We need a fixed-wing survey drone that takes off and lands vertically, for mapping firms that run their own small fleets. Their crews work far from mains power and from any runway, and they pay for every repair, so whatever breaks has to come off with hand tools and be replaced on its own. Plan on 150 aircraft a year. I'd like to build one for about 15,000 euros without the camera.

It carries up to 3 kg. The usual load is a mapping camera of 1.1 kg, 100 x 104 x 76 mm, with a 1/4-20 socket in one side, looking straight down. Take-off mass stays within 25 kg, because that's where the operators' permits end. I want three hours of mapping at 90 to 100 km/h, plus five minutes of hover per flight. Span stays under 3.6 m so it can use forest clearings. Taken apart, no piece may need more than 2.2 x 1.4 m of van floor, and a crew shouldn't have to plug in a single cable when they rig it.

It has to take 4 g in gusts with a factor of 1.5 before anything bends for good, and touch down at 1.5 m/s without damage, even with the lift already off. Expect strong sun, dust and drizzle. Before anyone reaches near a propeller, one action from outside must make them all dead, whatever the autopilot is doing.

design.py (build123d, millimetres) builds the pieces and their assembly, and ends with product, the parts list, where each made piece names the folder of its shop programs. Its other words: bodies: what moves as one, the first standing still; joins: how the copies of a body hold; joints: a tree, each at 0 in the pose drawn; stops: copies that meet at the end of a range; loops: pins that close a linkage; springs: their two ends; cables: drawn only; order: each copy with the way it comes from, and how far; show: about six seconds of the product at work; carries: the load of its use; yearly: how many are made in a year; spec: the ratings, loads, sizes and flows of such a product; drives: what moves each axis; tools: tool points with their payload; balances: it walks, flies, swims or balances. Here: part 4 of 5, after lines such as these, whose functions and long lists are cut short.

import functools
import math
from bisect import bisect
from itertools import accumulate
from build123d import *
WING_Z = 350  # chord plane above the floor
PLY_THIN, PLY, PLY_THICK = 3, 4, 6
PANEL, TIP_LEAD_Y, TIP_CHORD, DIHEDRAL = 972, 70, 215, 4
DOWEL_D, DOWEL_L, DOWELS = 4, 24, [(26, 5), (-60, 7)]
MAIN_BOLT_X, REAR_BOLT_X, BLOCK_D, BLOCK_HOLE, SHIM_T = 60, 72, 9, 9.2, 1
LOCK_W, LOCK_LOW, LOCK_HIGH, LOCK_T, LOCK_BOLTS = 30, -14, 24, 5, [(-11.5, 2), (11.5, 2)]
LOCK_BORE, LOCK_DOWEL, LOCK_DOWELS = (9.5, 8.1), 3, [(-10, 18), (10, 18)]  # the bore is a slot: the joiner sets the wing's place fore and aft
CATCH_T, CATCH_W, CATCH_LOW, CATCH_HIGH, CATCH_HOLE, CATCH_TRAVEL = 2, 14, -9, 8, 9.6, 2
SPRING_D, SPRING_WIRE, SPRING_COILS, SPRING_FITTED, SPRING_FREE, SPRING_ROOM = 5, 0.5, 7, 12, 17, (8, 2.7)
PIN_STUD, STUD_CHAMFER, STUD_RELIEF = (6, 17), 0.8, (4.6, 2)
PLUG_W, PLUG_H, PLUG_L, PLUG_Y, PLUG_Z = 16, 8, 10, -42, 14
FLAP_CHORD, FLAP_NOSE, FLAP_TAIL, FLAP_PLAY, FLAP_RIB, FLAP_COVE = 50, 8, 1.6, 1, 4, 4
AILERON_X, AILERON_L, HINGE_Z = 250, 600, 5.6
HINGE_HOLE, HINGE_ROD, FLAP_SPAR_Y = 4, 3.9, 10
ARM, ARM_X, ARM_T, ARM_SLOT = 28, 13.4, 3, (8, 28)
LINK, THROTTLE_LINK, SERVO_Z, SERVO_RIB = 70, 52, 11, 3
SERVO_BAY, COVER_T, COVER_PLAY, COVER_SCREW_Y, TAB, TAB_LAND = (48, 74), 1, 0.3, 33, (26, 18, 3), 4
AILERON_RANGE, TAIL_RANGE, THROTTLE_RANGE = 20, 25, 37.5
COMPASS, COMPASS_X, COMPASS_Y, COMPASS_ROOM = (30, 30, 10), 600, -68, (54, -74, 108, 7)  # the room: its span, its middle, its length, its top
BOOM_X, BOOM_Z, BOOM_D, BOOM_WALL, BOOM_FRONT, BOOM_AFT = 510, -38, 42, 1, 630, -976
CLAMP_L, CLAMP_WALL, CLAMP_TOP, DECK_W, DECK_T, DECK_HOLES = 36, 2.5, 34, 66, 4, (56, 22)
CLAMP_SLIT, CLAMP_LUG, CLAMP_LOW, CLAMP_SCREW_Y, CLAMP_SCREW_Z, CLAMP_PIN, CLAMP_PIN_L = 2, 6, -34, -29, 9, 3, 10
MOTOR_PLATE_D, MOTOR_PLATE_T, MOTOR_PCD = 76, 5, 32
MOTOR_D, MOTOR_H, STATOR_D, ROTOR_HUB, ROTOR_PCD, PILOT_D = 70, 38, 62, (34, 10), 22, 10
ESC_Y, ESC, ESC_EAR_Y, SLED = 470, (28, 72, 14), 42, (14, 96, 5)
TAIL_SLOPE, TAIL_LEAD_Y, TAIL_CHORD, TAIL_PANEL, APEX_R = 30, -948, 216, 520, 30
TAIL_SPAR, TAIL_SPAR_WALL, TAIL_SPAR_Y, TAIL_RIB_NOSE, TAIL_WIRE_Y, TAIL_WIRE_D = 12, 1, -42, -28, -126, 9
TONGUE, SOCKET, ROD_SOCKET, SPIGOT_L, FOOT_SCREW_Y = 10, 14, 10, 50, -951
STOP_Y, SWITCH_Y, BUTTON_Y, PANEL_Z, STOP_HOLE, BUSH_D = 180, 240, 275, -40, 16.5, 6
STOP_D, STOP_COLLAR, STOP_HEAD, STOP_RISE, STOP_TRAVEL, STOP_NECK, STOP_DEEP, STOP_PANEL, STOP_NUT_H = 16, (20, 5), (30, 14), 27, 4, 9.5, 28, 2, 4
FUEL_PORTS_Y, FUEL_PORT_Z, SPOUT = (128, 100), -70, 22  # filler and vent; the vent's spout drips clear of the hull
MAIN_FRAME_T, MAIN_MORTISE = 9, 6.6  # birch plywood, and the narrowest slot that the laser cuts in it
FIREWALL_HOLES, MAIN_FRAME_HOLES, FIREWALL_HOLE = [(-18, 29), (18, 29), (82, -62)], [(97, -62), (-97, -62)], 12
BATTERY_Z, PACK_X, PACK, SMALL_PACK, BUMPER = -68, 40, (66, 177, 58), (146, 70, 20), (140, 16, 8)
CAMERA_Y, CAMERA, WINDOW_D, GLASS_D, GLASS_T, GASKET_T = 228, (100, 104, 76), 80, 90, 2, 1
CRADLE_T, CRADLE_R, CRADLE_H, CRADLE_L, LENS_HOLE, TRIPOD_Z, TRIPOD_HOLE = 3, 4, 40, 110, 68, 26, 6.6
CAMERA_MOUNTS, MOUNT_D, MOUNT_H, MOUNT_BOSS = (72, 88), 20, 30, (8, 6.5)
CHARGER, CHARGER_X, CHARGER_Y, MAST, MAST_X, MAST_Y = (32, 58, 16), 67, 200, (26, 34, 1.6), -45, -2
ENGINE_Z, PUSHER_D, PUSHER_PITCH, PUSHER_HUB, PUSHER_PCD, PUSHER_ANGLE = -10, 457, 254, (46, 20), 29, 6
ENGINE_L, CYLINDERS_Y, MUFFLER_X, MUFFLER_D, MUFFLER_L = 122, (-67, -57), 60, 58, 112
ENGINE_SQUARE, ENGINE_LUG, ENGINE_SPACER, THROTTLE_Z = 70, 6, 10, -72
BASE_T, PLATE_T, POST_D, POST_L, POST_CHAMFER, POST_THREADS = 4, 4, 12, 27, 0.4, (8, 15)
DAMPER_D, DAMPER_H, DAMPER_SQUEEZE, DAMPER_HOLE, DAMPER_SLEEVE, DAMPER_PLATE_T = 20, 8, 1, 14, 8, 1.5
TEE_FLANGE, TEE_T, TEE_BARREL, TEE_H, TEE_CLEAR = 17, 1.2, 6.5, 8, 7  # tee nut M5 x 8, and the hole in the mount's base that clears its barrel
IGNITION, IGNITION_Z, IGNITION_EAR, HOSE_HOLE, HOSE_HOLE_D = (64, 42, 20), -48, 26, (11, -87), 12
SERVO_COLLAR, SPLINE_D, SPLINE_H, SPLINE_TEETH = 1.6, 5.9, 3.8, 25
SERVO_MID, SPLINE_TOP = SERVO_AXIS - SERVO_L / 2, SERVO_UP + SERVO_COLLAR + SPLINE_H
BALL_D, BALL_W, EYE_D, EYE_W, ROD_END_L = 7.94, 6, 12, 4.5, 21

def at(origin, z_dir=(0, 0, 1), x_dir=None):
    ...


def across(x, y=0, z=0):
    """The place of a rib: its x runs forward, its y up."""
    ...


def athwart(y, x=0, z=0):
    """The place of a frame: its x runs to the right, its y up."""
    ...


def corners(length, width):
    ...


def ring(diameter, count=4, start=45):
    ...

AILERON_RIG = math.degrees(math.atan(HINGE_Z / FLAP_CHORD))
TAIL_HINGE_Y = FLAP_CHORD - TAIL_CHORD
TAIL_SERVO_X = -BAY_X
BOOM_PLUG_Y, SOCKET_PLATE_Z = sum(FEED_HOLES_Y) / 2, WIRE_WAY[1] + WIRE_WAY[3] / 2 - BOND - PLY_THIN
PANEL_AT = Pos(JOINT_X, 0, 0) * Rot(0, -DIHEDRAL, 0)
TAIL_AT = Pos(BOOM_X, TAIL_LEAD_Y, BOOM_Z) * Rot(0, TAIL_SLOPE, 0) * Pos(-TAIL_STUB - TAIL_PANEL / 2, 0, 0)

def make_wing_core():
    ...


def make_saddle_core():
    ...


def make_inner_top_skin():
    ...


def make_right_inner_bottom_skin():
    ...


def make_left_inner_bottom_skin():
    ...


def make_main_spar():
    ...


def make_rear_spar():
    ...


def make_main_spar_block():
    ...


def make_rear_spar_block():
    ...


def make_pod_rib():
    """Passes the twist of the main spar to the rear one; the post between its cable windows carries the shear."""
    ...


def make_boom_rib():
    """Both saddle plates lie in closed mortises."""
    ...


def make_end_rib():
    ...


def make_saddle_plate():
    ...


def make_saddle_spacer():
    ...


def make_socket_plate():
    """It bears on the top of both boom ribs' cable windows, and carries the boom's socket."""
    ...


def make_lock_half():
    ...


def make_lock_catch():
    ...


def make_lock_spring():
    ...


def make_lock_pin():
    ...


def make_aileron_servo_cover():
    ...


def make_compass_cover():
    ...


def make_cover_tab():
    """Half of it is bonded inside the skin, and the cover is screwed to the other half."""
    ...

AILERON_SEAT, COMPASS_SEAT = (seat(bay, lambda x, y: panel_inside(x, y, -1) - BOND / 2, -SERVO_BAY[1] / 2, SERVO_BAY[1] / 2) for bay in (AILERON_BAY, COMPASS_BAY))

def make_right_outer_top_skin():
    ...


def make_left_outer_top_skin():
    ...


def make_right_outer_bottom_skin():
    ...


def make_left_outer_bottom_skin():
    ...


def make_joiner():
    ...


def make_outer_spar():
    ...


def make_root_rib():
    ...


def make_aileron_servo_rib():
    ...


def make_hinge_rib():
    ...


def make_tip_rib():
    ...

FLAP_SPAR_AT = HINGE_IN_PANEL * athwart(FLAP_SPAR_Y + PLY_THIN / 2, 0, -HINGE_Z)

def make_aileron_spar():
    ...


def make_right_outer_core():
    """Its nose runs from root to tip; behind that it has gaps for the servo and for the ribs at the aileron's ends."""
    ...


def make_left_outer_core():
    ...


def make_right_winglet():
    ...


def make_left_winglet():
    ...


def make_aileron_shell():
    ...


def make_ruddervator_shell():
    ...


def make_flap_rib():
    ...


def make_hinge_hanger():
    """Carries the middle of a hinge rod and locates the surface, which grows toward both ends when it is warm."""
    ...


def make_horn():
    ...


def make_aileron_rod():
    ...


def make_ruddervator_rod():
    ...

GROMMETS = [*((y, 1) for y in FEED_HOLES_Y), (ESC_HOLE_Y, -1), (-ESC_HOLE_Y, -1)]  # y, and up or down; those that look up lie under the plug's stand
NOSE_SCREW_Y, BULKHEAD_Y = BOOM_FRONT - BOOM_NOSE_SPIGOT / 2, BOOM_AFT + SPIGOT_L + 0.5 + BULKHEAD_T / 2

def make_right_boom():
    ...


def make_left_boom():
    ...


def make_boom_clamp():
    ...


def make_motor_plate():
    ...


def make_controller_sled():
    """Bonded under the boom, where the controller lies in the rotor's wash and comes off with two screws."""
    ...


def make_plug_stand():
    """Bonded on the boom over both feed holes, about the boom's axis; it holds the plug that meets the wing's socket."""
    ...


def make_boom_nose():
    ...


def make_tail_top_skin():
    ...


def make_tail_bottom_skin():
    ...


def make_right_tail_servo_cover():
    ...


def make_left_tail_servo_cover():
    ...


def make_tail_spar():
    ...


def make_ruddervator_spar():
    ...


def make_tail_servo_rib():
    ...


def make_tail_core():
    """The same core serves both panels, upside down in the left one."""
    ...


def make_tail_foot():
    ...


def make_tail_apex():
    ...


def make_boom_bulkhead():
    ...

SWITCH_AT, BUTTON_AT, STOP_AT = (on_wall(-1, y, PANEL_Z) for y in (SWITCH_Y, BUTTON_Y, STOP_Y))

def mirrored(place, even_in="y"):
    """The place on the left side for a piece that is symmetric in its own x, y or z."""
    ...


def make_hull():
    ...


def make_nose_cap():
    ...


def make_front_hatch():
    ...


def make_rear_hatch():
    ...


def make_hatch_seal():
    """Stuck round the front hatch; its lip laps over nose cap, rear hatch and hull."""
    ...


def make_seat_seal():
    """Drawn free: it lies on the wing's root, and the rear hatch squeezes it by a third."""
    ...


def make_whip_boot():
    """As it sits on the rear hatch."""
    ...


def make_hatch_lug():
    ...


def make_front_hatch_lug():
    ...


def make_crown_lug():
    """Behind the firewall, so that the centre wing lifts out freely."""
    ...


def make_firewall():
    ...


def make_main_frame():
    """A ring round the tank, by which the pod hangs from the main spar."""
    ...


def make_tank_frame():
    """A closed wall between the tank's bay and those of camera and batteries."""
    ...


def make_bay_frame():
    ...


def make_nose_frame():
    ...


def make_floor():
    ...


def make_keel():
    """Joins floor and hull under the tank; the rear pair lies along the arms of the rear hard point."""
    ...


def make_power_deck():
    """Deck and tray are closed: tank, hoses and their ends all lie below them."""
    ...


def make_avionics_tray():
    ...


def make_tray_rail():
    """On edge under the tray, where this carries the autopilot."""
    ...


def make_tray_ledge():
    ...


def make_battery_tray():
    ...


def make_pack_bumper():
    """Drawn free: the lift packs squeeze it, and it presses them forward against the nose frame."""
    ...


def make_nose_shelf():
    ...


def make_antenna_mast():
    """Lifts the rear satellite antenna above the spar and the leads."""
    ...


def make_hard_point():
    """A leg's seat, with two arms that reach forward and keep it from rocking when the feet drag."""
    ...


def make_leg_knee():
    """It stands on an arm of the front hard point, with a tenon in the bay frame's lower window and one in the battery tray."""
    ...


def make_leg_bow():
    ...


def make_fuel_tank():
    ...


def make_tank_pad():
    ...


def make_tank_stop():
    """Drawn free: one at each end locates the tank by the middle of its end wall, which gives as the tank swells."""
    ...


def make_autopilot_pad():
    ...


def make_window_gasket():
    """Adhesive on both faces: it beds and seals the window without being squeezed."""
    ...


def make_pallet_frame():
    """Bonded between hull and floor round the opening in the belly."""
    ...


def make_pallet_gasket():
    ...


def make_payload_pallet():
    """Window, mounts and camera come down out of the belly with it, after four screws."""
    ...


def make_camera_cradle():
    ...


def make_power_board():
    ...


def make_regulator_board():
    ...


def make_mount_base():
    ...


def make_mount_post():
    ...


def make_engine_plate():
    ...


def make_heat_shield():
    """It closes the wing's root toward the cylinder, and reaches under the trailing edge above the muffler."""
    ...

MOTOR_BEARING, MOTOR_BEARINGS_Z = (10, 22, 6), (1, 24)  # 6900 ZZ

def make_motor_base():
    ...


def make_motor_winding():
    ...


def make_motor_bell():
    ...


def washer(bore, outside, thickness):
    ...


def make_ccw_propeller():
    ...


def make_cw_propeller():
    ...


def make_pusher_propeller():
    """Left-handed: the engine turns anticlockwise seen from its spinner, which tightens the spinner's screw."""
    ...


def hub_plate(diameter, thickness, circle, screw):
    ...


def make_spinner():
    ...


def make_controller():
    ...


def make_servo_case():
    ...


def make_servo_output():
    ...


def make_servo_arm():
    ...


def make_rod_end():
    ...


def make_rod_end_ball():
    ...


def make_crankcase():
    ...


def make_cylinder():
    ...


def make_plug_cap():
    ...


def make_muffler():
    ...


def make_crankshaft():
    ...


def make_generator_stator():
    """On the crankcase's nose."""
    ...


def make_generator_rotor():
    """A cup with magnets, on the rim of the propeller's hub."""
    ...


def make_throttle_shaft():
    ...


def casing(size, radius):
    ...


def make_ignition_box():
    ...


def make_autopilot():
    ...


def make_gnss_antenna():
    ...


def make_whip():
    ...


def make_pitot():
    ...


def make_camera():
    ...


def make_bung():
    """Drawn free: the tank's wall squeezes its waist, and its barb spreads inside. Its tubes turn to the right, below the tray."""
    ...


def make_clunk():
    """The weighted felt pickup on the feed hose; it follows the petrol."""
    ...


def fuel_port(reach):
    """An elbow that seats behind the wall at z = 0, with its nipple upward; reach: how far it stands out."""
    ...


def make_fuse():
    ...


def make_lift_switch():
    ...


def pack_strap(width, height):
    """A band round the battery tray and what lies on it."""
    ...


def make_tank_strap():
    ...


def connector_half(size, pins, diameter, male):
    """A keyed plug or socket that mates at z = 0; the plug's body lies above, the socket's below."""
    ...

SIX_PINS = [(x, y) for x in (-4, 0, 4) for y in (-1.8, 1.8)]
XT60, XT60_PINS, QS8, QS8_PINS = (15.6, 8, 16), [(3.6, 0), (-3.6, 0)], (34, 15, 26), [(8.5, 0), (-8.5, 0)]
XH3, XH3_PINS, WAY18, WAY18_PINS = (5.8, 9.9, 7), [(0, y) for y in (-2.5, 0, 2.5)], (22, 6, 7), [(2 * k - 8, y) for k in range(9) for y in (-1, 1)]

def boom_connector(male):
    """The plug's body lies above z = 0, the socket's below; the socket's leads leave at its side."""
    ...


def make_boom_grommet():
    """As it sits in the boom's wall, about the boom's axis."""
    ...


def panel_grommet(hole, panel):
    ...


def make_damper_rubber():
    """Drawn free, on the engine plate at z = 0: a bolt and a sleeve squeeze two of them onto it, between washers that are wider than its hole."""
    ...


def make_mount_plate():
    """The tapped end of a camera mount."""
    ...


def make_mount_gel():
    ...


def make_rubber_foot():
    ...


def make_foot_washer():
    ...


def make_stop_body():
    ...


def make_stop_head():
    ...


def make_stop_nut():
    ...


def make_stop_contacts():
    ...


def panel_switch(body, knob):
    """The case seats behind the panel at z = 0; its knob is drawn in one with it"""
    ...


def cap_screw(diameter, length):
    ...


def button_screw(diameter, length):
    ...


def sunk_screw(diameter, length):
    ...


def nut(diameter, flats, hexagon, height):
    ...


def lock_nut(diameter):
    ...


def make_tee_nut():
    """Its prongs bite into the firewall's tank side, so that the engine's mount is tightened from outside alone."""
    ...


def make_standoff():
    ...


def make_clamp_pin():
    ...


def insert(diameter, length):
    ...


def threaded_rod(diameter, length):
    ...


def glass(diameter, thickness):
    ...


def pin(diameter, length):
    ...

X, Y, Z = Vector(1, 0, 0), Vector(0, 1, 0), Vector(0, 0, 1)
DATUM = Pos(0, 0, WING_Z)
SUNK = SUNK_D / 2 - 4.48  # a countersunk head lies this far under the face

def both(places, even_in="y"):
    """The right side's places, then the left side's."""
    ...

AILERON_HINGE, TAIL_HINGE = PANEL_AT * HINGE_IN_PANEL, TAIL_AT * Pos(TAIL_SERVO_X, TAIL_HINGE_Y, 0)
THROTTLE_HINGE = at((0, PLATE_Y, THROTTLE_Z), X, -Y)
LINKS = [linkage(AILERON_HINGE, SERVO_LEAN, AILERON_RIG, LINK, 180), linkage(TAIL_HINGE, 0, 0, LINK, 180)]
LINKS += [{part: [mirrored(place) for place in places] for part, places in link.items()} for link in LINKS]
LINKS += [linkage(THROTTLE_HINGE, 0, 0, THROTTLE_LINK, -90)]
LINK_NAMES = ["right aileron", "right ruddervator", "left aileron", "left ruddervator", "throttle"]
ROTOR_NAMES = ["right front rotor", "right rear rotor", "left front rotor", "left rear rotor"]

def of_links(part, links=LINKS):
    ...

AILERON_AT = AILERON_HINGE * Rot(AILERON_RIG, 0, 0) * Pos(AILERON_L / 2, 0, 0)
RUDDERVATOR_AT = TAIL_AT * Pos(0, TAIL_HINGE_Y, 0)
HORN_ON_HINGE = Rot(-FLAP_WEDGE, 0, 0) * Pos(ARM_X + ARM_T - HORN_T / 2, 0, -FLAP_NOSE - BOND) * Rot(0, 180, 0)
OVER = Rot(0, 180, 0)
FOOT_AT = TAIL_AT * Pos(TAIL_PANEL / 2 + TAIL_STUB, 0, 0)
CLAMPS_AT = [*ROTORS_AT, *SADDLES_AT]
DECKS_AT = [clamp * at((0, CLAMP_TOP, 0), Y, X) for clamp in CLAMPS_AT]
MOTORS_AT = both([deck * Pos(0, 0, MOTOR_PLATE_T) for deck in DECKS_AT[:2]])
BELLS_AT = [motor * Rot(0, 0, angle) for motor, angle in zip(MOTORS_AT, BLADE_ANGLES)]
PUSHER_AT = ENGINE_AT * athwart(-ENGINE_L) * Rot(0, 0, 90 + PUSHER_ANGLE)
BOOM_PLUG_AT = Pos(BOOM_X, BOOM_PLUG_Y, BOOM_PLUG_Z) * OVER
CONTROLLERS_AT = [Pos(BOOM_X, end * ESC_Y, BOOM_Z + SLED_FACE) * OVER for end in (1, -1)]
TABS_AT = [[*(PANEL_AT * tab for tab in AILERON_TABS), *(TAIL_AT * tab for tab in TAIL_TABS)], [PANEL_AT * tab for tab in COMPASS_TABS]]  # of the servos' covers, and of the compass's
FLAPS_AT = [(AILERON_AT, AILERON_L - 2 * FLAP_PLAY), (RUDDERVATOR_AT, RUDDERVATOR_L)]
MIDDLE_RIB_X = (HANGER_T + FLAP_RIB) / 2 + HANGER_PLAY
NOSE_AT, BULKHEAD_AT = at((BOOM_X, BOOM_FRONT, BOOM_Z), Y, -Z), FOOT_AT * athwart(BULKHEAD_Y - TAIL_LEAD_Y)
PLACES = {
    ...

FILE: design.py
    "Compass": both([PANEL_AT * COMPASS_SEAT]), "Compass cover": both([PANEL_AT * COMPASS_SEAT * Pos(0, 0, -COVER_T / 2)], "z"), "Aileron spar": both([PANEL_AT * FLAP_SPAR_AT], "z"),
    "Winglet dowel": both([PANEL_AT * across(PANEL + 9 - DOWEL_L, y, z) for y, z in DOWELS]),
    "Aileron rod": both([AILERON_HINGE * Pos((AILERON_L + PLY - SERVO_RIB) / 2, 0, 0)]), "Aileron shell": both([AILERON_AT, AILERON_AT * OVER], "x"),
    "Flap rib": both([flap * across(side * x) for flap, length in FLAPS_AT for x in ((length - FLAP_RIB) / 2, MIDDLE_RIB_X) for side in (-1, 1)], "z"),
    "Hinge hanger": both([AILERON_HINGE * across(AILERON_L / 2), RUDDERVATOR_AT * across(0)], "z"),
    "Aileron servo cover": both([PANEL_AT * AILERON_SEAT * Pos(0, 0, -COVER_T / 2)], "z"), "Right tail servo cover": [TAIL_AT], "Left tail servo cover": [mirrored(TAIL_AT, "x")],
    "Cover tab": [place for tabs in TABS_AT for place in both([tab * Pos(0, 0, TAB[2] / 2) for tab in tabs], "x")],
    "Cover screw": [place for tabs in TABS_AT for place in both([tab * Pos(0, 0, -COVER_T) * OVER for tab in tabs])],
    "Horn": both([AILERON_HINGE * Rot(AILERON_RIG, 0, 0) * HORN_ON_HINGE, TAIL_HINGE * HORN_ON_HINGE], "x"),
    # servos and links
    "Servo case": of_links("case"), "Servo output": of_links("output"), "Servo washer": of_links("ears"), "Servo screw": [ear * Pos(0, 0, 0.5) for ear in of_links("ears")],
    "Servo arm": of_links("output"),
    "Arm screw": [arm * Pos(0, 0, ARM_X + ARM_T) for arm in of_links("output")], **{name: [end * at((0, 0, 0), -X, Y) for end in of_links("ends")] for name in ("Rod end", "Rod end ball")},
    "Push rod": of_links("rod", LINKS[:4]), "Throttle rod": LINKS[4]["rod"], "Link screw": [*of_links("arm screw"), *LINKS[4]["horn screw"]],
    "Jam nut": of_links("jam nuts"), "Horn screw": of_links("horn screw", LINKS[:4]), "Horn nut": of_links("nut", LINKS[:4]),
    # booms and lift units
    "Right boom": [Pos(BOOM_X, 0, BOOM_Z)], "Left boom": [Pos(-BOOM_X, 0, BOOM_Z)], "Boom nose": both([NOSE_AT]),
    "Boom end screw": both([NOSE_AT * across(BOOM_D / 2, 0, NOSE_SCREW_Y - BOOM_FRONT), BULKHEAD_AT * across(BOOM_D / 2)]),
    "Boom clamp": both(CLAMPS_AT, "z"), "Clamp pin": both([clamp * across(BOOM_D / 2 + CLAMP_WALL + 1) for clamp in CLAMPS_AT]),
    "Clamp screw": both([clamp * at((CLAMP_SLIT / 2 + CLAMP_LUG, CLAMP_SCREW_Y, z), X) for clamp in CLAMPS_AT for z in (CLAMP_SCREW_Z, -CLAMP_SCREW_Z)]),
    **{name: both([deck * Pos(x, y, -DECK_T) * OVER for deck in decks for x, y in corners(*DECK_HOLES)]) for name, decks in (("Seat screw", DECKS_AT[:2]), ("Saddle screw", DECKS_AT[2:3]), ("Rear saddle screw", DECKS_AT[3:]))},
    "Boom grommet": both([at((BOOM_X, y, BOOM_Z), way * Z, X) for y, way in GROMMETS]), "Boom bulkhead": both([BULKHEAD_AT]),
    "Plug stand": both([Pos(BOOM_X, BOOM_PLUG_Y, BOOM_Z)]), "Boom plug": both([BOOM_PLUG_AT]),
    "Controller sled": both([athwart(end * ESC_Y, BOOM_X, BOOM_Z) for end in (1, -1)], "x"), "Motor controller": both(CONTROLLERS_AT),
    "Controller screw": both([place * Pos(0, step * ESC_EAR_Y, 2) for place in CONTROLLERS_AT for step in (1, -1)]),
    "Motor plate": [motor * Pos(0, 0, -MOTOR_PLATE_T / 2) for motor in MOTORS_AT], "Motor base": MOTORS_AT, "Motor winding": MOTORS_AT, "Motor bell": BELLS_AT,
    "Motor bearing": [motor * Pos(0, 0, z) for motor in MOTORS_AT for z in MOTOR_BEARINGS_Z],
    "Motor screw": [motor * Pos(x, y, SUNK - MOTOR_PLATE_T) * OVER for motor in MOTORS_AT for x, y in ring(MOTOR_PCD)],
    "CCW propeller": [BELLS_AT[k] * Pos(0, 0, MOTOR_H) for k in (0, 3)], "CW propeller": [BELLS_AT[k] * Pos(0, 0, MOTOR_H) for k in (1, 2)],
    "Propeller plate": [bell * Pos(0, 0, MOTOR_H + ROTOR_HUB[1]) for bell in BELLS_AT],
    "Propeller screw": [bell * Pos(x, y, MOTOR_H + ROTOR_HUB[1] + 2) for bell in BELLS_AT for x, y in ring(ROTOR_PCD)],
    # tail
    "Tail top skin": both([TAIL_AT], "x"), "Tail bottom skin": both([TAIL_AT * OVER], "x"), "Tail spar": both([TAIL_AT * Pos(0, TAIL_SPAR_Y, 0)]),
    "Tail core": both([TAIL_AT], "z"), "Tail servo rib": both([TAIL_AT * across(TAIL_SERVO_X - SERVO_RIB / 2)], "z"),
    "Ruddervator spar": both([TAIL_AT * athwart(TAIL_HINGE_Y + FLAP_SPAR_Y + PLY_THIN / 2)], "z"), "Ruddervator rod": both([RUDDERVATOR_AT]),
    "Ruddervator shell": both([RUDDERVATOR_AT, RUDDERVATOR_AT * OVER], "x"), "Tail foot": both([FOOT_AT], "z"),
    "Tail apex": [Pos(0, TAIL_LEAD_Y, BOOM_Z + BOOM_X * math.tan(math.radians(TAIL_SLOPE)))],
    "Tail insert": both([FOOT_AT * across(BOOM_D / 2 - BOOM_WALL - 0.4, FOOT_SCREW_Y - TAIL_LEAD_Y)]), "Tail screw": both([FOOT_AT * across(BOOM_D / 2, FOOT_SCREW_Y - TAIL_LEAD_Y)]),
}


def copies(piece, name):
    return [DATUM * place * piece for place in PLACES[name]]


if __name__ == "__main__":
    assembly = Compound(children=[
        *copies(make_hull(), "Hull"),  # Hull
        *copies(make_nose_cap(), "Nose cap"),  # Nose cap
        *copies(make_front_hatch(), "Front hatch"),  # Front hatch
        *copies(make_rear_hatch(), "Rear hatch"),  # Rear hatch
        *copies(make_hatch_seal(), "Hatch seal"),  # Hatch seal
        *copies(make_seat_seal(), "Seat seal"),  # Seat seal
        *copies(make_whip_boot(), "Whip boot"),  # Whip boot
        *copies(make_firewall(), "Firewall"),  # Firewall
        *copies(make_main_frame(), "Main frame"),  # Main frame
        *copies(make_tank_frame(), "Tank frame"),  # Tank frame
        *copies(make_bay_frame(), "Bay frame"),  # Bay frame
        *copies(make_nose_frame(), "Nose frame"),  # Nose frame
        *copies(make_floor(), "Floor"),  # Floor
        *copies(make_power_deck(), "Power deck"),  # Power deck
        *copies(make_avionics_tray(), "Avionics tray"),  # Avionics tray
        *copies(make_battery_tray(), "Battery tray"),  # Battery tray
        *copies(make_nose_shelf(), "Nose shelf"),  # Nose shelf
        *copies(make_tray_ledge(), "Tray ledge"),  # Tray ledge
        *copies(make_tray_rail(), "Tray rail"),  # Tray rail
        *copies(button_screw(3, 6), "Tray screw"),  # Tray screw
        *copies(make_hatch_lug(), "Hatch lug"),  # Hatch lug
        *copies(make_front_hatch_lug(), "Front hatch lug"),  # Front hatch lug
        *copies(make_crown_lug(), "Crown lug"),  # Crown lug
        *copies(washer(3.2, 7, GASKET_T), "Hatch washer"),  # Hatch washer
        *copies(button_screw(3, 6), "Hatch screw"),  # Hatch screw
        *copies(insert(3, 4), "Lug insert"),  # Lug insert
        *copies(make_hard_point(), "Hard point"),  # Hard point
        *copies(make_leg_knee(), "Leg knee"),  # Leg knee
        *copies(make_leg_bow(), "Leg bow"),  # Leg bow
        *copies(washer(5.3, 10, 1), "Leg washer"),  # Leg washer
        *copies(button_screw(5, 16), "Leg screw"),  # Leg screw
        *copies(make_keel(), "Keel"),  # Keel
        *copies(make_rubber_foot(), "Rubber foot"),  # Rubber foot
        *copies(make_foot_washer(), "Foot washer"),  # Foot washer
        *copies(button_screw(5, 10), "Foot screw"),  # Foot screw
        *copies(make_fuel_tank(), "Fuel tank"),  # Fuel tank
        *copies(make_tank_pad(), "Tank pad"),  # Tank pad
        *copies(make_tank_stop(), "Tank stop"),  # Tank stop
        *copies(make_tank_strap(), "Tank strap"),  # Tank strap
        *copies(make_bung(), "Tank bung"),  # Tank bung
        *copies(make_clunk(), "Fuel clunk"),  # Fuel clunk
        *copies(fuel_port(11), "Filler valve"),  # Filler valve
        *copies(fuel_port(SPOUT), "Vent nipple"),  # Vent nipple
        *copies(panel_grommet(FIREWALL_HOLE, PLY_THICK), "Firewall grommet"),  # Firewall grommet
        *copies(panel_grommet(FIREWALL_HOLE, MAIN_FRAME_T), "Frame grommet"),  # Frame grommet
        *copies(panel_grommet(HOSE_HOLE_D, PLATE_T), "Hose grommet"),  # Hose grommet
        *copies(panel_grommet(TAIL_WIRE_D, SERVO_RIB), "Tail grommet"),  # Tail grommet
        *copies(make_pallet_frame(), "Pallet frame"),  # Pallet frame
        *copies(make_pallet_gasket(), "Pallet gasket"),  # Pallet gasket
        *copies(make_payload_pallet(), "Payload pallet"),  # Payload pallet
        *copies(washer(4.3, 9, 0.8), "Pallet washer"),  # Pallet washer
        *copies(button_screw(4, 12), "Pallet screw"),  # Pallet screw
        *copies(make_mount_gel(), "Mount gel"),  # Mount gel
        *copies(make_mount_plate(), "Mount plate"),  # Mount plate
        *copies(button_screw(4, 10), "Mount screw"),  # Mount screw
        *copies(sunk_screw(4, 8), "Cradle screw"),  # Cradle screw
        *copies(make_window_gasket(), "Window gasket"),  # Window gasket
        *copies(glass(GLASS_D, GLASS_T), "Camera window"),  # Camera window
        *copies(make_camera_cradle(), "Camera cradle"),  # Camera cradle
        *copies(make_camera(), "Camera"),  # Camera
        *copies(button_screw(6.35, 8), "Tripod screw"),  # Tripod screw
        *copies(make_pack_bumper(), "Pack bumper"),  # Pack bumper
        *copies(casing(PACK, 4), "Lift pack"),  # Lift pack
        *copies(casing(SMALL_PACK, 8), "Avionics pack"),  # Avionics pack
        *copies(pack_strap(PACK[0], PACK[2]), "Pack strap"),  # Pack strap
        *copies(pack_strap(SMALL_PACK[0], PACK[2] + SMALL_PACK[2]), "Stack strap"),  # Stack strap
        *copies(make_power_board(), "Power board"),  # Power board
        *copies(make_regulator_board(), "Regulator board"),  # Regulator board
        *copies(make_standoff(), "Standoff"),  # Standoff
        *copies(button_screw(3, 6), "Standoff screw"),  # Standoff screw
        *copies(button_screw(3, 6), "Board screw"),  # Board screw
        *copies(connector_half(XH3, XH3_PINS, 0.8, male=False), "Lead socket"),  # Lead socket
        *copies(connector_half(XH3, XH3_PINS, 0.8, male=True), "Lead plug"),  # Lead plug
        *copies(connector_half(XT60, XT60_PINS, 3.5, male=False), "Power socket"),  # Power socket
        *copies(connector_half(XT60, XT60_PINS, 3.5, male=True), "Power plug"),  # Power plug
        *copies(connector_half(QS8, QS8_PINS, 8, male=False), "Pack socket"),  # Pack socket
        *copies(connector_half(QS8, QS8_PINS, 8, male=True), "Pack plug"),  # Pack plug
        *copies(make_fuse(), "Lift fuse"),  # Lift fuse
        *copies(make_lift_switch(), "Lift switch"),  # Lift switch
        *copies(casing(CHARGER, 3), "Generator regulator"),  # Generator regulator
        *copies(button_screw(3, 10), "Fuse screw"),  # Fuse screw
        *copies(lock_nut(3), "Fuse nut"),  # Fuse nut
        *copies(connector_half(WAY18, WAY18_PINS, 0.6, male=False), "Autopilot socket"),  # Autopilot socket
        *copies(connector_half(WAY18, WAY18_PINS, 0.6, male=True), "Autopilot plug"),  # Autopilot plug
        *copies(make_autopilot_pad(), "Autopilot pad"),  # Autopilot pad
        *copies(make_autopilot(), "Autopilot"),  # Autopilot
        *copies(casing((40, 50, 13), 3), "Data radio"),  # Data radio
        *copies(casing((40, 50, 13), 3), "RTK receiver"),  # RTK receiver
        *copies(make_antenna_mast(), "Antenna mast"),  # Antenna mast
        *copies(make_gnss_antenna(), "GNSS antenna"),  # GNSS antenna
        *copies(make_whip(), "Radio whip"),  # Radio whip
        *copies(make_pitot(), "Pitot probe"),  # Pitot probe
        *copies(panel_switch((13, 8), (3, 17)), "Ignition switch"),  # Ignition switch
        *copies(panel_switch((9.5, 9.5), (4, 11)), "Arming button"),  # Arming button
        *copies(make_stop_body(), "Stop body"),  # Stop body
        *copies(make_stop_head(), "Stop head"),  # Stop head
        *copies(make_stop_nut(), "Stop nut"),  # Stop nut
        *copies(make_stop_contacts(), "Stop contacts"),  # Stop contacts
        *copies(nut(BUSH_D, 10, 3, 3), "Panel nut"),  # Panel nut
        *copies(make_mount_base(), "Mount base"),  # Mount base
        *copies(make_mount_post(), "Mount post"),  # Mount post
        *copies(make_engine_plate(), "Engine plate"),  # Engine plate
        *copies(make_damper_rubber(), "Damper rubber"),  # Damper rubber
        *copies(washer(4.3, DAMPER_D, DAMPER_PLATE_T), "Damper plate"),  # Damper plate
        *copies(washer(4.3, DAMPER_SLEEVE, 2 * DAMPER_H + PLATE_T), "Damper sleeve"),  # Damper sleeve
        *copies(cap_screw(4, 35), "Damper bolt"),  # Damper bolt
        *copies(make_heat_shield(), "Heat shield"),  # Heat shield
        *copies(sunk_screw(4, 10), "Post screw"),  # Post screw
        *copies(cap_screw(5, 12), "Base bolt"),  # Base bolt
        *copies(washer(5.3, 10, 1), "Base washer"),  # Base washer
        *copies(make_tee_nut(), "Base nut"),  # Base nut
        *copies(make_ignition_box(), "Ignition box"),  # Ignition box
        *copies(cap_screw(3, 6), "Ignition screw"),  # Ignition screw
        *copies(washer(5.3, 10, ENGINE_SPACER), "Engine spacer"),  # Engine spacer
        *copies(cap_screw(5, 30), "Engine bolt"),  # Engine bolt
        *copies(lock_nut(5), "Engine nut"),  # Engine nut
        *copies(make_crankcase(), "Crankcase"),  # Crankcase
        *copies(make_cylinder(), "Cylinder"),  # Cylinder
        *copies(make_plug_cap(), "Plug cap"),  # Plug cap
        *copies(make_muffler(), "Muffler"),  # Muffler
        *copies(cap_screw(5, 16), "Muffler screw"),  # Muffler screw
        *copies(make_crankshaft(), "Crankshaft"),  # Crankshaft
        *copies(make_generator_stator(), "Generator stator"),  # Generator stator
        *copies(make_generator_rotor(), "Generator rotor"),  # Generator rotor
        *copies(make_throttle_shaft(), "Throttle shaft"),  # Throttle shaft
        *copies(make_pusher_propeller(), "Pusher propeller"),  # Pusher propeller
        *copies(hub_plate(44, 4, PUSHER_PCD, 5), "Pusher plate"),  # Pusher plate
        *copies(cap_screw(5, 30), "Pusher screw"),  # Pusher screw
        *copies(make_spinner(), "Spinner"),  # Spinner
        *copies(cap_screw(5, 20), "Spinner screw"),  # Spinner screw
        *copies(make_main_spar(), "Main spar"),  # Main spar
        *copies(make_rear_spar(), "Rear spar"),  # Rear spar
        *copies(make_main_spar_block(), "Main spar block"),  # Main spar block
        *copies(make_rear_spar_block(), "Rear spar block"),  # Rear spar block
        *copies(make_inner_top_skin(), "Inner top skin"),  # Inner top skin
        *copies(make_right_inner_bottom_skin(), "Right inner bottom skin"),  # Right inner bottom skin
        *copies(make_left_inner_bottom_skin(), "Left inner bottom skin"),  # Left inner bottom skin
        *copies(make_pod_rib(), "Pod rib"),  # Pod rib
        *copies(make_boom_rib(), "Boom rib"),  # Boom rib
        *copies(make_end_rib(), "End rib"),  # End rib
        *copies(make_saddle_plate(), "Saddle plate"),  # Saddle plate
        *copies(make_saddle_spacer(), "Saddle spacer"),  # Saddle spacer
        *copies(make_socket_plate(), "Socket plate"),  # Socket plate
        *copies(make_wing_core(), "Wing core"),  # Wing core
        *copies(make_saddle_core(), "Saddle core"),  # Saddle core
        *copies(washer(6.4, 14, SHIM_T), "Wing shim"),  # Wing shim
        *copies(washer(6.4, 18, 1.6), "Frame washer"),  # Frame washer
        *copies(washer(6.4, 12, 1.6), "Wing washer"),  # Wing washer
        *copies(cap_screw(6, 50), "Main wing bolt"),  # Main wing bolt
        *copies(cap_screw(6, 35), "Rear wing bolt"),  # Rear wing bolt
        *copies(lock_nut(6), "Wing nut"),  # Wing nut
        *copies(make_lock_half(), "Lock half"),  # Lock half
        *copies(pin(LOCK_DOWEL, 2 * LOCK_T), "Lock dowel"),  # Lock dowel
        *copies(make_lock_catch(), "Lock catch"),  # Lock catch
        *copies(make_lock_spring(), "Lock spring"),  # Lock spring
        *copies(button_screw(3, 25), "Lock bolt"),  # Lock bolt
        *copies(lock_nut(3), "Lock nut"),  # Lock nut
        *copies(make_lock_pin(), "Lock pin"),  # Lock pin
        *copies(washer(6.4, 12, 1.6), "Pin washer"),  # Pin washer
        *copies(lock_nut(6), "Pin nut"),  # Pin nut
        *copies(connector_half((PLUG_W, PLUG_H, PLUG_L), SIX_PINS, 1.5, male=False), "Joint socket"),  # Joint socket
        *copies(connector_half((PLUG_W, PLUG_H, PLUG_L), SIX_PINS, 1.5, male=True), "Joint plug"),  # Joint plug
        *copies(make_right_outer_top_skin(), "Right outer top skin"),  # Right outer top skin
        *copies(make_right_outer_bottom_skin(), "Right outer bottom skin"),  # Right outer bottom skin
        *copies(make_left_outer_top_skin(), "Left outer top skin"),  # Left outer top skin
        *copies(make_left_outer_bottom_skin(), "Left outer bottom skin"),  # Left outer bottom skin
        *copies(make_right_outer_core(), "Right outer core"),  # Right outer core
        *copies(make_left_outer_core(), "Left outer core"),  # Left outer core
        *copies(make_right_winglet(), "Right winglet"),  # Right winglet
        *copies(make_left_winglet(), "Left winglet"),  # Left winglet
        *copies(make_joiner(), "Joiner"),  # Joiner
        *copies(make_outer_spar(), "Outer spar"),  # Outer spar
        *copies(make_root_rib(), "Root rib"),  # Root rib
        *copies(make_aileron_servo_rib(), "Aileron servo rib"),  # Aileron servo rib
        *copies(make_hinge_rib(), "Hinge rib"),  # Hinge rib
        *copies(make_tip_rib(), "Tip rib"),  # Tip rib
        *copies(make_aileron_spar(), "Aileron spar"),  # Aileron spar
        *copies(pin(DOWEL_D, DOWEL_L), "Winglet dowel"),  # Winglet dowel
        *copies(make_aileron_rod(), "Aileron rod"),  # Aileron rod
        *copies(make_aileron_shell(), "Aileron shell"),  # Aileron shell
        *copies(make_flap_rib(), "Flap rib"),  # Flap rib
        *copies(make_hinge_hanger(), "Hinge hanger"),  # Hinge hanger
        *copies(make_horn(), "Horn"),  # Horn
        *copies(make_aileron_servo_cover(), "Aileron servo cover"),  # Aileron servo cover
        *copies(make_compass_cover(), "Compass cover"),  # Compass cover
        *copies(casing(COMPASS, 3), "Compass"),  # Compass
        *copies(make_right_tail_servo_cover(), "Right tail servo cover"),  # Right tail servo cover
        *copies(make_left_tail_servo_cover(), "Left tail servo cover"),  # Left tail servo cover
        *copies(make_cover_tab(), "Cover tab"),  # Cover tab
        *copies(button_screw(3, 4), "Cover screw"),  # Cover screw
        *copies(make_servo_case(), "Servo case"),  # Servo case
        *copies(make_servo_output(), "Servo output"),  # Servo output
        *copies(washer(3.2, 7, 0.5), "Servo washer"),  # Servo washer
        *copies(cap_screw(3, 6), "Servo screw"),  # Servo screw
        *copies(make_servo_arm(), "Servo arm"),  # Servo arm
        *copies(button_screw(3, 5), "Arm screw"),  # Arm screw
        *copies(make_rod_end(), "Rod end"),  # Rod end
        *copies(make_rod_end_ball(), "Rod end ball"),  # Rod end ball
        *copies(threaded_rod(3, 45), "Push rod"),  # Push rod
        *copies(threaded_rod(3, 27), "Throttle rod"),  # Throttle rod
        *copies(cap_screw(3, 10), "Link screw"),  # Link screw
        *copies(cap_screw(3, 16), "Horn screw"),  # Horn screw
        *copies(lock_nut(3), "Horn nut"),  # Horn nut
        *copies(nut(3, 5.5, 2.4, 2.4), "Jam nut"),  # Jam nut
        *copies(make_right_boom(), "Right boom"),  # Right boom
        *copies(make_left_boom(), "Left boom"),  # Left boom
        *copies(make_boom_nose(), "Boom nose"),  # Boom nose
        *copies(make_boom_clamp(), "Boom clamp"),  # Boom clamp
        *copies(make_clamp_pin(), "Clamp pin"),  # Clamp pin
        *copies(cap_screw(4, 14), "Clamp screw"),  # Clamp screw
        *copies(cap_screw(4, 8), "Seat screw"),  # Seat screw
        *copies(cap_screw(4, 10), "Saddle screw"),  # Saddle screw
        *copies(cap_screw(4, 16), "Rear saddle screw"),  # Rear saddle screw
        *copies(make_plug_stand(), "Plug stand"),  # Plug stand
        *copies(boom_connector(male=False), "Boom socket"),  # Boom socket
        *copies(boom_connector(male=True), "Boom plug"),  # Boom plug
        *copies(make_boom_grommet(), "Boom grommet"),  # Boom grommet
        *copies(make_boom_bulkhead(), "Boom bulkhead"),  # Boom bulkhead
        *copies(button_screw(3, 8), "Boom end screw"),  # Boom end screw
        *copies(make_controller_sled(), "Controller sled"),  # Controller sled
        *copies(make_controller(), "Motor controller"),  # Motor controller
        *copies(button_screw(3, 6), "Controller screw"),  # Controller screw
        *copies(make_motor_plate(), "Motor plate"),  # Motor plate
        *copies(make_motor_base(), "Motor base"),  # Motor base
        *copies(make_motor_winding(), "Motor winding"),  # Motor winding
        *copies(make_motor_bell(), "Motor bell"),  # Motor bell
        *copies(washer(*MOTOR_BEARING), "Motor bearing"),  # Motor bearing
        *copies(sunk_screw(4, 10), "Motor screw"),  # Motor screw
        *copies(make_ccw_propeller(), "CCW propeller"),  # CCW propeller
        *copies(make_cw_propeller(), "CW propeller"),  # CW propeller
        *copies(hub_plate(30, 2, ROTOR_PCD, 3), "Propeller plate"),  # Propeller plate
        *copies(cap_screw(3, 16), "Propeller screw"),  # Propeller screw
        *copies(make_tail_top_skin(), "Tail top skin"),  # Tail top skin
        *copies(make_tail_bottom_skin(), "Tail bottom skin"),  # Tail bottom skin
        *copies(make_tail_spar(), "Tail spar"),  # Tail spar
        *copies(make_tail_core(), "Tail core"),  # Tail core
        *copies(make_tail_servo_rib(), "Tail servo rib"),  # Tail servo rib
        *copies(make_ruddervator_spar(), "Ruddervator spar"),  # Ruddervator spar
        *copies(make_ruddervator_rod(), "Ruddervator rod"),  # Ruddervator rod
        *copies(make_ruddervator_shell(), "Ruddervator shell"),  # Ruddervator shell
        *copies(make_tail_foot(), "Tail foot"),  # Tail foot
        *copies(make_tail_apex(), "Tail apex"),  # Tail apex
        *copies(insert(4, 6), "Tail insert"),  # Tail insert
        *copies(button_screw(4, 8), "Tail screw"),  # Tail screw
    ])


# ---------------------------------------------------------------- the product

def every(name):
    return [f"{name}-{k + 1}" for k in range(len(PLACES[name]))]


def nth(name, k, count=1):
    """The k-th set of so many copies, from 0."""
    return every(name)[k * count:(k + 1) * count]


def side_of(name, side):
    """The copies on the right (0) or left (1) side."""
    return nth(name, side, len(PLACES[name]) // 2)


def handed(name, side):
    return [f"{('Right', 'Left')[side]} {name}-1"]


def place_of(copy):
    name, _, number = copy.rpartition("-")
    return Plane(PLACES[name][int(number) - 1])


def numbers(vector):
    return [round(v, 5) + 0.0 for v in vector]


def spot(point):
    return numbers(Vector(point) + Z * WING_Z)


def sided(vector, side):
    vector = Vector(vector)
    return Vector(-vector.X, vector.Y, vector.Z) if side else vector


def made(material, finish, *names, **more):
    return {name: {"folder": name.lower().replace(" ", "_"), "material": material, "finish": finish, **more} for name in names}


def bought(what, *names, **more):
    return {name: {"bought": what, **more} for name in names}


def tapped(diameter, *holes, male=False):
    pitch = {3: 0.5, 4: 0.7, 5: 0.8, 6: 1, 6.35: 1.27}[diameter]
    return [{"male": male, "d": diameter, "pitch": pitch, "from": numbers(start), "to": numbers(end)} for start, end in holes]


MOTOR = "brushless outrunner motor 6218, 170 KV, 44.4 V 60 A"
ENGINE = "two-stroke flat-twin petrol engine 60 cc, 3.5 kW, with carburettor and 150 W generator"
SERVO = "hobby servo standard 60 g, digital, 180 deg, 2 N m"
ROD_END = "female rod end M3, right-hand, bore 3, 2.4 kN"
CAMERA_MOUNT = "silicone gel mount 20 x 30, tapped M4 at both ends, 4 N/mm"
STOP = "emergency stop button 16 mm, 30 mm head, twist release, 2 NC"
FOOT = "rubber foot 30 x 15, screw hole M5, 21 kg"
WHITE = "white paint"
BUSH_THREAD = [{"male": True, "d": BUSH_D, "pitch": 0.75, "from": [0, 0, 0], "to": [0, 0, 7]}]

PIECES = {
    **made("ASA", WHITE, "Nose cap", "Front hatch", "Rear hatch", "Hull", "Inner top skin", "Right inner bottom skin", "Left inner bottom skin", "Right outer top skin", "Left outer top skin",
           "Right outer bottom skin", "Left outer bottom skin", "Tail top skin", "Tail bottom skin", "Aileron shell", "Ruddervator shell"),
    **made("ASA", WHITE, "Right winglet", "Left winglet", "Tail foot", "Tail apex", "Boom nose", "Aileron servo cover", "Right tail servo cover", "Left tail servo cover", "Compass cover", "Plug stand"),
    **made("ASA", "white plastic", "Hatch lug", "Front hatch lug", "Crown lug", "Horn", "Flap rib", "Boom bulkhead", "Antenna mast"),
    **made("plywood", "black paint", "Firewall"),
    **made("plywood", "plywood", "Main frame", "Tank frame", "Bay frame", "Nose frame", "Floor", "Power deck", "Avionics tray", "Tray rail", "Battery tray", "Nose shelf", "Boom rib", "End rib", "Root rib",
           "Socket plate", "Hinge rib", "Tip rib", "Aileron spar", "Ruddervator spar", "Keel"),
    **made("plywood", WHITE, "Pod rib", "Payload pallet"),
    **made("foam", "#e8dfb8 foam", "Wing core", "Saddle core", "Right outer core", "Left outer core", "Tail core"),
    **made("aluminium 6061-T6", "aluminium", "Main spar", "Rear spar", "Main spar block", "Rear spar block", "Outer spar", "Tail spar", "Joiner", "Saddle plate", "Hard point", "Tray ledge", "Aileron servo rib", "Tail servo rib",
           "Hinge hanger", "Cover tab", "Saddle spacer", "Pallet frame"),
    **made("aluminium 6061-T6", "black anodised", "Mount base", "Mount post", "Engine plate", "Lock half", "Motor plate"),
    **made("aluminium 7075-T6", "grey anodised", "Leg bow"),
    **made("aluminium 6061-T6", WHITE, "Right boom", "Left boom"),
    **made("aluminium 6063-T6", WHITE, "Boom clamp"),
    **made("aluminium 6063-T6", "aluminium", "Controller sled"),
    **made("aluminium 7075-T6", "aluminium", "Aileron rod", "Ruddervator rod"),
    **made("aluminium 5052-H32", "black anodised", "Camera cradle"),
    **made("aluminium 5052-H32", "aluminium", "Heat shield"),
    **made("stainless steel 304", "stainless steel", "Lock catch", "Lock spring"),
    **made("stainless steel 303", "stainless steel", "Lock pin", threads=tapped(PIN_STUD[0], ((0, 0, -PIN_STUD[1]), (0, 0, -2)), male=True)),
    **made("HDPE", "#e9e6da plastic", "Fuel tank"),
    **made("foam", "black foam", "Autopilot pad", "Pack bumper"),
    **made("rubber NBR", "black rubber", "Tank pad", "Tank stop", "Window gasket", "Pallet gasket"),
    **made("FR4", "green", "Power board", "Regulator board"),
    **made("plywood", "plywood", "Leg knee"),
    **bought(MOTOR, "Motor base", material="aluminium", finish="black anodised", grams=48, threads=tapped(4, *(((x, y, 0), (x, y, 6)) for x, y in ring(MOTOR_PCD)))),
    **bought(MOTOR, "Motor winding", material="copper on silicon steel", finish="copper", grams=215),
    **bought(MOTOR, "Motor bearing", material="bearing steel", finish="steel", grams=9),
    **bought(MOTOR, "Motor bell", material="aluminium and steel", finish="#2e2e33 paint", grams=130, threads=tapped(3, *(((x, y, MOTOR_H), (x, y, MOTOR_H - 5)) for x, y in ring(ROTOR_PCD)))),
    **bought("carbon propeller 26 x 8.5 inch, CCW", "CCW propeller", material="carbon fibre", finish="#55565a paint", grams=68),
    **bought("carbon propeller 26 x 8.5 inch, CW", "CW propeller", material="carbon fibre", finish="#55565a paint", grams=68),
    **bought("propeller clamp plate 30 x 2", "Propeller plate", material="aluminium", finish="grey anodised", grams=3),
    **bought("brushless motor controller 80 A, 80 V, sensorless, potted, with input capacitors", "Motor controller", material="aluminium", finish="aluminium", grams=80),
    **bought(ENGINE, "Crankcase", material="aluminium", finish="#6b625c paint", grams=560),
    **bought(ENGINE, "Cylinder", material="aluminium", finish="black paint", grams=270, threads=tapped(5, *(((MUFFLER_X, y, -28), (MUFFLER_X, y, -18)) for y in (17, -17)))),
    **bought(ENGINE, "Plug cap", material="steel", finish="chrome", grams=30),
    **bought(ENGINE, "Crankshaft", material="steel", finish="steel", grams=260,
             threads=tapped(5, *(((x, y, 0), (x, y, -7)) for x, y in ring(PUSHER_PCD)), ((0, 0, PUSHER_HUB[1] + 10), (0, 0, PUSHER_HUB[1] - 2)))),
    **bought(ENGINE, "Generator stator", material="copper on silicon steel", finish="copper", grams=110),
    **bought(ENGINE, "Generator rotor", material="steel", finish="blackened steel", grams=95),
    **bought("generator regulator 150 W, three phases in, 16.4 V 9 A out", "Generator regulator", material="aluminium", finish="black anodised", grams=60),
    **bought(ENGINE, "Throttle shaft", material="steel", finish="steel", grams=12, threads=tapped(3, ((ARM, 0, ARM_X + ARM_T), (ARM, 0, ARM_X)))),
    **bought("muffler for a 30 cc cylinder", "Muffler", material="aluminium", finish="#45434a paint", grams=105),
    **bought("twin electronic ignition 7 V 1 A with Hall sensor and rev-counter output", "Ignition box", material="aluminium", finish="black anodised", grams=150),
    **bought("wooden pusher propeller 18 x 10 inch, left-hand", "Pusher propeller", material="beech", finish="#b07a4f paint", grams=80),
    **bought("propeller clamp plate 44 x 4", "Pusher plate", material="aluminium", finish="aluminium", grams=14),
    **bought("aluminium spinner 44", "Spinner", material="aluminium", finish="chrome", grams=35),
    **bought(SERVO, "Servo case", material="pa6, glass-filled", finish="black plastic", grams=58.8),
    **bought(SERVO, "Servo output", material="brass", finish="brass", grams=1.2, threads=tapped(3, ((0, 0, SPLINE_TOP), (0, 0, SPLINE_TOP - SPLINE_H - 1)))),

    **bought("aluminium arm 28 mm for a 25-tooth servo spline, tapped M3", "Servo arm", material="aluminium", finish="red anodised", grams=3, threads=tapped(3, ((ARM, 0, ARM_X + ARM_T), (ARM, 0, ARM_X)))),
    **bought(ROD_END, "Rod end", material="zinc steel", finish="zinc steel", grams=4.5, threads=tapped(3, ((0, 0, -ROD_END_L), (0, 0, 10 - ROD_END_L)))),
    **bought(ROD_END, "Rod end ball", material="bearing steel", finish="chrome", grams=1.5),
    **bought("FKM mounting bush 20 x 9, 55 Shore A, for a 14 mm hole and an 8 mm sleeve", "Damper rubber", material="rubber FKM", finish="black rubber", grams=4.3),
    **bought("large washer 4.3 x 20 x 1.5", "Damper plate", material="zinc steel", finish="zinc steel", grams=3.5),
    **bought("aluminium round spacer M4 x 20, plain, outside 8", "Damper sleeve", material="aluminium", finish="aluminium", grams=1.93),
    **bought(CAMERA_MOUNT, "Mount plate", material="zinc steel", finish="zinc steel", grams=4, threads=tapped(4, ((0, 0, 0), (0, 0, MOUNT_BOSS[1])))),
    **bought(CAMERA_MOUNT, "Mount gel", material="silicone", finish="#9fb4c8 rubber", grams=8.5),
    **bought("lithium polymer battery 6S 22.2 V 10 Ah 25C with balance lead, protection and thermistor", "Lift pack", material="lithium polymer", finish="#30343c plastic", grams=1500),
    **bought("lithium-ion battery 4S 14.4 V 7 Ah with protection and thermistor", "Avionics pack", material="lithium-ion", finish="blue plastic", grams=400),
    **bought("autopilot module 5 V 3 W with inertial sensors and barometer", "Autopilot", material="aluminium", finish="#d86a1e paint", grams=85),
    **bought("compass module 5 V 0.2 W, CAN bus", "Compass", material="ABS", finish="black plastic", grams=8),
    **bought("data radio 900 MHz, 5 V 4 W", "Data radio", material="aluminium", finish="aluminium", grams=40),
    **bought("two-antenna RTK GNSS receiver 5 V 2 W", "RTK receiver", material="aluminium", finish="black anodised", grams=40),
    **bought("GNSS antenna 50 x 15, active", "GNSS antenna", material="ABS", finish="white plastic", grams=35),
    **bought("whip antenna 900 MHz with base", "Radio whip", material="ABS", finish="black plastic", grams=28),
    **bought("pitot-static probe with air-speed sensor 5 V", "Pitot probe", material="aluminium", finish="aluminium", grams=22),
    **bought("mapping camera 100 MP with 35 mm lens, 5 V 5 W", "Camera", material="aluminium", finish="black paint", grams=1100,
             threads=tapped(6.35, ((CAMERA[0] / 2, 0, TRIPOD_Z - CRADLE_T), (CAMERA[0] / 2 - 7, 0, TRIPOD_Z - CRADLE_T)))),
    **bought("optical window 90 x 2", "Camera window", material="glass", finish="clear", grams=32),
    **bought("tank bung 25 with three bent brass tubes", "Tank bung", material="rubber NBR", finish="brass", grams=22),
    **bought("fuel clunk 14 x 20, a weighted pickup filter for 3 mm hose", "Fuel clunk", material="brass", finish="brass", grams=18),
    **bought("self-closing fuel filler valve, elbow for 3 mm hose, bush M6 x 0.75 with sealing face", "Filler valve", material="brass", finish="brass", grams=8, threads=BUSH_THREAD),
    **bought("open fuel vent with spout, elbow for 3 mm hose, bush M6 x 0.75 with sealing face", "Vent nipple", material="brass", finish="brass", grams=9, threads=BUSH_THREAD),
    **bought("sealing washer NBR 3.2 x 7 x 1", "Hatch washer", material="rubber NBR", finish="black rubber", grams=0.05),
    **bought("self-adhesive lip seal, silicone, 10 x 1", "Hatch seal", material="silicone", finish="white rubber", grams=14),
    **bought("self-adhesive foam sealing tape 32 x 0.9", "Seat seal", material="foam", finish="white foam", grams=1.3),
    **bought("self-adhesive antenna boot, silicone, for a 10 mm whip", "Whip boot", material="silicone", finish="black rubber", grams=3.5),
    **bought("hook-and-loop strap 25 x 600", "Tank strap", material="fabric", finish="black fabric", grams=12),
    **bought("hook-and-loop strap 25 x 300", "Pack strap", material="fabric", finish="red fabric", grams=6),
    **bought("hook-and-loop strap 25 x 500", "Stack strap", material="fabric", finish="red fabric", grams=10),
    **bought("six-pin servo connector socket, keyed, 10 A", "Joint socket", material="PA6", finish="green plastic", grams=2),
    **bought("six-pin servo connector plug, keyed, 10 A", "Joint plug", material="PA6", finish="green plastic", grams=2),
    **bought("blind-mate connector socket, floating, keyed, four 60 A and ten signal contacts", "Boom socket", material="PA6", finish="black plastic", grams=22),
    **bought("blind-mate connector plug, keyed, four 60 A and ten signal contacts", "Boom plug", material="PA6", finish="black plastic", grams=16),
    **bought("XT60 connector socket 60 A, for boards", "Power socket", material="PA6", finish="yellow plastic", grams=4),
    **bought("XT60 connector plug 60 A", "Power plug", material="PA6", finish="yellow plastic", grams=4),
    **bought("QS8-S anti-spark connector socket 110 A, 300 A for seconds", "Pack socket", material="PA6", finish="black plastic", grams=20),
    **bought("QS8 connector plug 110 A, 300 A for seconds", "Pack plug", material="PA6", finish="black plastic", grams=18),
    **bought("MIDI fuse 150 A 70 V in a covered holder with two M5 terminals", "Lift fuse", material="PA6", finish="black plastic", grams=40),
    **bought("solid-state battery switch 70 V, 120 A, 240 A for seconds, with pre-charge, enable loop and four covered M5 terminals", "Lift switch", material="aluminium", finish="black anodised", grams=75),
    **bought("JST XH three-way connector socket 3 A, for boards", "Lead socket", material="PA6", finish="white plastic", grams=0.4),
    **bought("JST XH three-way connector plug 3 A", "Lead plug", material="PA6", finish="white plastic", grams=0.4),
    **bought("eighteen-way connector socket 2 mm pitch, keyed, for boards", "Autopilot socket", material="PA6", finish="black plastic", grams=1),
    **bought("eighteen-way connector plug 2 mm pitch, keyed", "Autopilot plug", material="PA6", finish="black plastic", grams=1),
    **bought("rubber grommet for a 16 mm hole, 16 x 12, 1.5 mm panel", "Boom grommet", material="rubber", finish="black rubber", grams=1.4, flexible=True),
    **bought("rubber grommet for a 12 mm hole in a 4 mm panel", "Hose grommet", material="rubber FKM", finish="black rubber", grams=0.7, flexible=True),
    **bought("rubber grommet for a 9 mm hole in a 3 mm panel", "Tail grommet", material="rubber NBR", finish="black rubber", grams=0.4, flexible=True),
    **bought("rubber grommet for a 12 mm hole in a 6 mm panel", "Firewall grommet", material="rubber NBR", finish="black rubber", grams=0.8, flexible=True),
    **bought("rubber grommet for a 12 mm hole in a 9 mm panel", "Frame grommet", material="rubber NBR", finish="black rubber", grams=1, flexible=True),
    **bought(FOOT, "Rubber foot", material="rubber", finish="black rubber", grams=9.88),
    **bought(FOOT, "Foot washer", material="zinc steel", finish="zinc steel", grams=0.8),
    **bought("laminated shim washer 6.4 x 14 x 1, peeled to fit in steps of 0.05", "Wing shim", material="aluminium", finish="aluminium", grams=0.33),
    **bought("hexagon standoff M3 x 10, female-female, 5.5 across flats, brass", "Standoff", material="brass", finish="brass", grams=1.76,
             threads=tapped(3, ((0, 0, 0), (0, 0, 5)), ((0, 0, 10), (0, 0, 5)))),
    **bought("aluminium round spacer M5 x 10, plain, outside 10", "Engine spacer", material="aluminium", finish="aluminium", grams=1.5),
    **bought("slotted spring pin ISO 8752 3 x 10, heavy duty, 6.32 kN", "Clamp pin", material="spring steel", finish="oiled spring steel", grams=0.326, flexible=True),
    **bought("button head screw 1/4-20 UNC x 5/16 inch", "Tripod screw", material="stainless steel", finish="stainless steel", grams=4, threads=tapped(6.35, ((0, 0, 0), (0, 0, -8)), male=True)),
    **bought("sealed miniature toggle switch, on-off, 3 A 30 V, bush M6 x 0.75", "Ignition switch", material="brass", finish="chrome", grams=4, threads=BUSH_THREAD),
    **bought("sealed miniature push button switch, momentary, 1 A 30 V, bush M6 x 0.75", "Arming button", material="brass", finish="red plastic", grams=4, threads=BUSH_THREAD),
    **bought(STOP, "Stop body", material="pa6", finish="yellow plastic", grams=5, threads=[{"male": True, "d": STOP_D, "pitch": 1, "from": [0, 0, -STOP_NECK], "to": [0, 0, -0.5]}]),
    **bought(STOP, "Stop head", material="pa6", finish="red plastic", grams=6),
    **bought(STOP, "Stop nut", material="pa6", finish="black plastic", grams=1.5, threads=[{"male": False, "d": STOP_D, "pitch": 1, "from": [0, 0, -STOP_PANEL - STOP_NUT_H], "to": [0, 0, -STOP_PANEL]}]),
    **bought(STOP, "Stop contacts", material="pa6", finish="black plastic", grams=5),
    **bought("tee nut M5 x 8, four prongs, steel", "Base nut", material="mild steel", finish="zinc steel", grams=2.7, threads=tapped(5, ((0, 0, TEE_T - TEE_H), (0, 0, TEE_T)))),
    **bought("large or penny washer ISO7093 M6, 18 x 1.6, zinc steel", "Frame washer", material="mild steel", finish="zinc steel", grams=2.79),
    **bought("ISO4035 M6x0.75", "Panel nut"),
    **bought("ISO7380 M3x4", "Cover screw"),
    **bought("ISO7380 M3x5", "Arm screw"),
    **bought("ISO7380 M3x6", "Tray screw", "Hatch screw", "Standoff screw", "Board screw", "Controller screw"),
    **bought("ISO7380 M3x8", "Boom end screw"),
    **bought("ISO7380 M3x10", "Fuse screw"),
    **bought("ISO4762 M3x6", "Servo screw", "Ignition screw"),
    **bought("ISO4762 M3x10", "Link screw"),
    **bought("ISO4762 M3x16", "Horn screw", "Propeller screw"),
    **bought("ISO7380 M3x25", "Lock bolt"),
    **bought("ISO7380 M4x8", "Tail screw"),
    **bought("ISO7380 M4x10", "Mount screw"),
    **bought("ISO7380 M4x12", "Pallet screw"),
    **bought("ISO4762 M4x8", "Seat screw"),
    **bought("ISO4762 M4x10", "Saddle screw"),
    **bought("ISO4762 M4x14", "Clamp screw"),
    **bought("ISO4762 M4x16", "Rear saddle screw"),
    **bought("ISO4762 M4x35", "Damper bolt"),
    **bought("ISO10642 M4x8", "Cradle screw"),
    **bought("ISO10642 M4x10", "Motor screw", "Post screw"),
    **bought("ISO7380 M5x10", "Foot screw"),
    **bought("ISO7380 M5x16", "Leg screw"),
    **bought("ISO4762 M5x12", "Base bolt"),
    **bought("ISO4762 M5x16", "Muffler screw"),
    **bought("ISO4762 M5x20", "Spinner screw"),
    **bought("ISO4762 M5x30", "Engine bolt", "Pusher screw"),
    **bought("ISO4762 M6x50", "Main wing bolt"),
    **bought("ISO4762 M6x35", "Rear wing bolt"),
    **bought("ISO10511 M3", "Lock nut", "Horn nut", "Fuse nut"),
    **bought("ISO7040 M5", "Engine nut"),
    **bought("ISO7040 M6", "Wing nut", "Pin nut"),
    **bought("ISO7089 M3", "Servo washer"),
    **bought("ISO7089 M4", "Pallet washer"),
    **bought("ISO7089 M5", "Base washer", "Leg washer"),
    **bought("ISO7089 M6", "Wing washer", "Pin washer"),
    **bought("INSERT M3x4", "Lug insert"),
    **bought("INSERT M4x6", "Tail insert"),
    **bought("ISO4032 M3", "Jam nut"),
    **bought("ROD M3x45", "Push rod"),
    **bought("ROD M3x27", "Throttle rod"),
    **bought("ISO2338 3x10", "Lock dowel"),
    **bought("ISO2338 4x24", "Winglet dowel"),
}

# ---------------------------------------------------------------- what moves

HINGES = [AILERON_HINGE, TAIL_HINGE, mirrored(AILERON_HINGE, "x"), mirrored(TAIL_HINGE, "x"), THROTTLE_HINGE]
RANGES = [AILERON_RANGE, TAIL_RANGE, AILERON_RANGE, TAIL_RANGE, THROTTLE_RANGE]
PROPELLERS = ["CCW propeller-1", "CW propeller-1", "CW propeller-2", "CCW propeller-2"]
LOCK_NAMES = ["right wing lock", "left wing lock"]


def flap(k):
    """The shells, ribs and horn of control surface k."""
    return nth(("Aileron shell", "Ruddervator shell")[k % 2], k // 2, 2), nth("Flap rib", k, 4), nth("Horn", k)


def push_rod(k):
    return nth("Push rod", k) or every("Throttle rod")


def hinge(name, on, point, axis, swing=None):
    return {"name": name, "type": "hinge", "on": on, "moves": name, "at": spot(point), "axis": numbers(axis), **({"range": [-swing, swing]} if swing else {})}


BODIES = {"airframe": ["Hull-1"], "stop button": ["Stop head-1"], "pusher": ["Crankshaft-1", "Generator rotor-1", "Pusher propeller-1", "Pusher plate-1", *every("Pusher screw"), "Spinner-1", "Spinner screw-1"]}
JOINTS = [hinge("pusher", "airframe", PUSHER_AT.position, -Y),
          {"name": "stop button", "type": "slide", "on": "airframe", "moves": "stop button", "at": spot(STOP_AT.position), "axis": numbers(-Plane(STOP_AT).z_dir), "range": [0, STOP_TRAVEL], "holds_by": ["Stop head-1", "Stop body-1"]}]
DRIVES = [{"joint": "pusher", "by": ["Crankcase-1", "Crankshaft-1"], "rated": 3, "peak": 3.9, "speed": 8500 * 6}]
LOOPS, SPRINGS, STOPS = [], [], []
for k, name in enumerate(ROTOR_NAMES):
    BODIES[name] = [*nth("Motor bell", k), PROPELLERS[k], *nth("Propeller plate", k), *nth("Propeller screw", k, 4)]
    JOINTS.append(hinge(name, "airframe", MOTORS_AT[k].position, Plane(MOTORS_AT[k]).z_dir))
    DRIVES.append({"joint": name, "by": [*nth("Motor base", k), *nth("Motor bell", k)], "rated": 1.7, "peak": 3.3, "speed": 5800 * 6})
for k, name in enumerate(LINK_NAMES):
    axis, (arm_ball, horn_ball), (arm_end, horn_end) = Plane(HINGES[k]).x_dir, nth("Rod end ball", k, 2), LINKS[k]["ends"]
    driven = [*sum(flap(k), []), *nth("Horn screw", k), *nth("Horn nut", k)] if k < 4 else ["Throttle shaft-1", "Link screw-6"]
    BODIES |= {name: [*driven, horn_ball], f"{name} servo": [*nth("Servo output", k), *nth("Servo arm", k), *nth("Arm screw", k), arm_ball, *nth("Link screw", k)], f"{name} link": [*nth("Rod end", k, 2), *nth("Jam nut", k, 2), *push_rod(k)]}
    JOINTS += [hinge(name, "airframe", HINGES[k].position, axis, RANGES[k]), hinge(f"{name} servo", "airframe", LINKS[k]["case"][0].position, axis, RANGES[k]),
               hinge(f"{name} link", f"{name} servo", arm_end.position, axis)]
    LOOPS.append({"between": [f"{name} link", name], "at": spot(horn_end.position), "axis": numbers(axis)})
    DRIVES.append({"joint": name, "by": [*nth("Servo case", k), *nth("Servo output", k)], "rated": 0.65, "peak": 2, "speed": 375})
for side, name in enumerate(LOCK_NAMES):
    foot = PLACES["Lock spring"][side].position
    BODIES[name] = side_of("Lock catch", side)
    JOINTS.append({"name": name, "type": "slide", "on": "airframe", "moves": name, "at": spot(foot), "axis": [0, 0, 1], "range": [0, CATCH_TRAVEL]})
    SPRINGS.append({"copy": side_of("Lock spring", side)[0], "from": ["airframe", spot(foot + Z * SPRING_FITTED)], "to": [name, spot(foot)]})
    STOPS += [{"joint": name, "at": end, "between": [*BODIES[name], side_of(other, side)[0]]} for end, other in ((0, "Lock pin"), (CATCH_TRAVEL, "Lock half"))]

# ---------------------------------------------------------------- joins
# Glue is epoxy, and silicone on the heat shields. Screws without a lock nut take threadlocker in metal; in plastic, which it would craze, they go in dry.

JOINS = []


def join(kind, these, those):
    JOINS.extend([a, b, kind] for a in these for b in those)
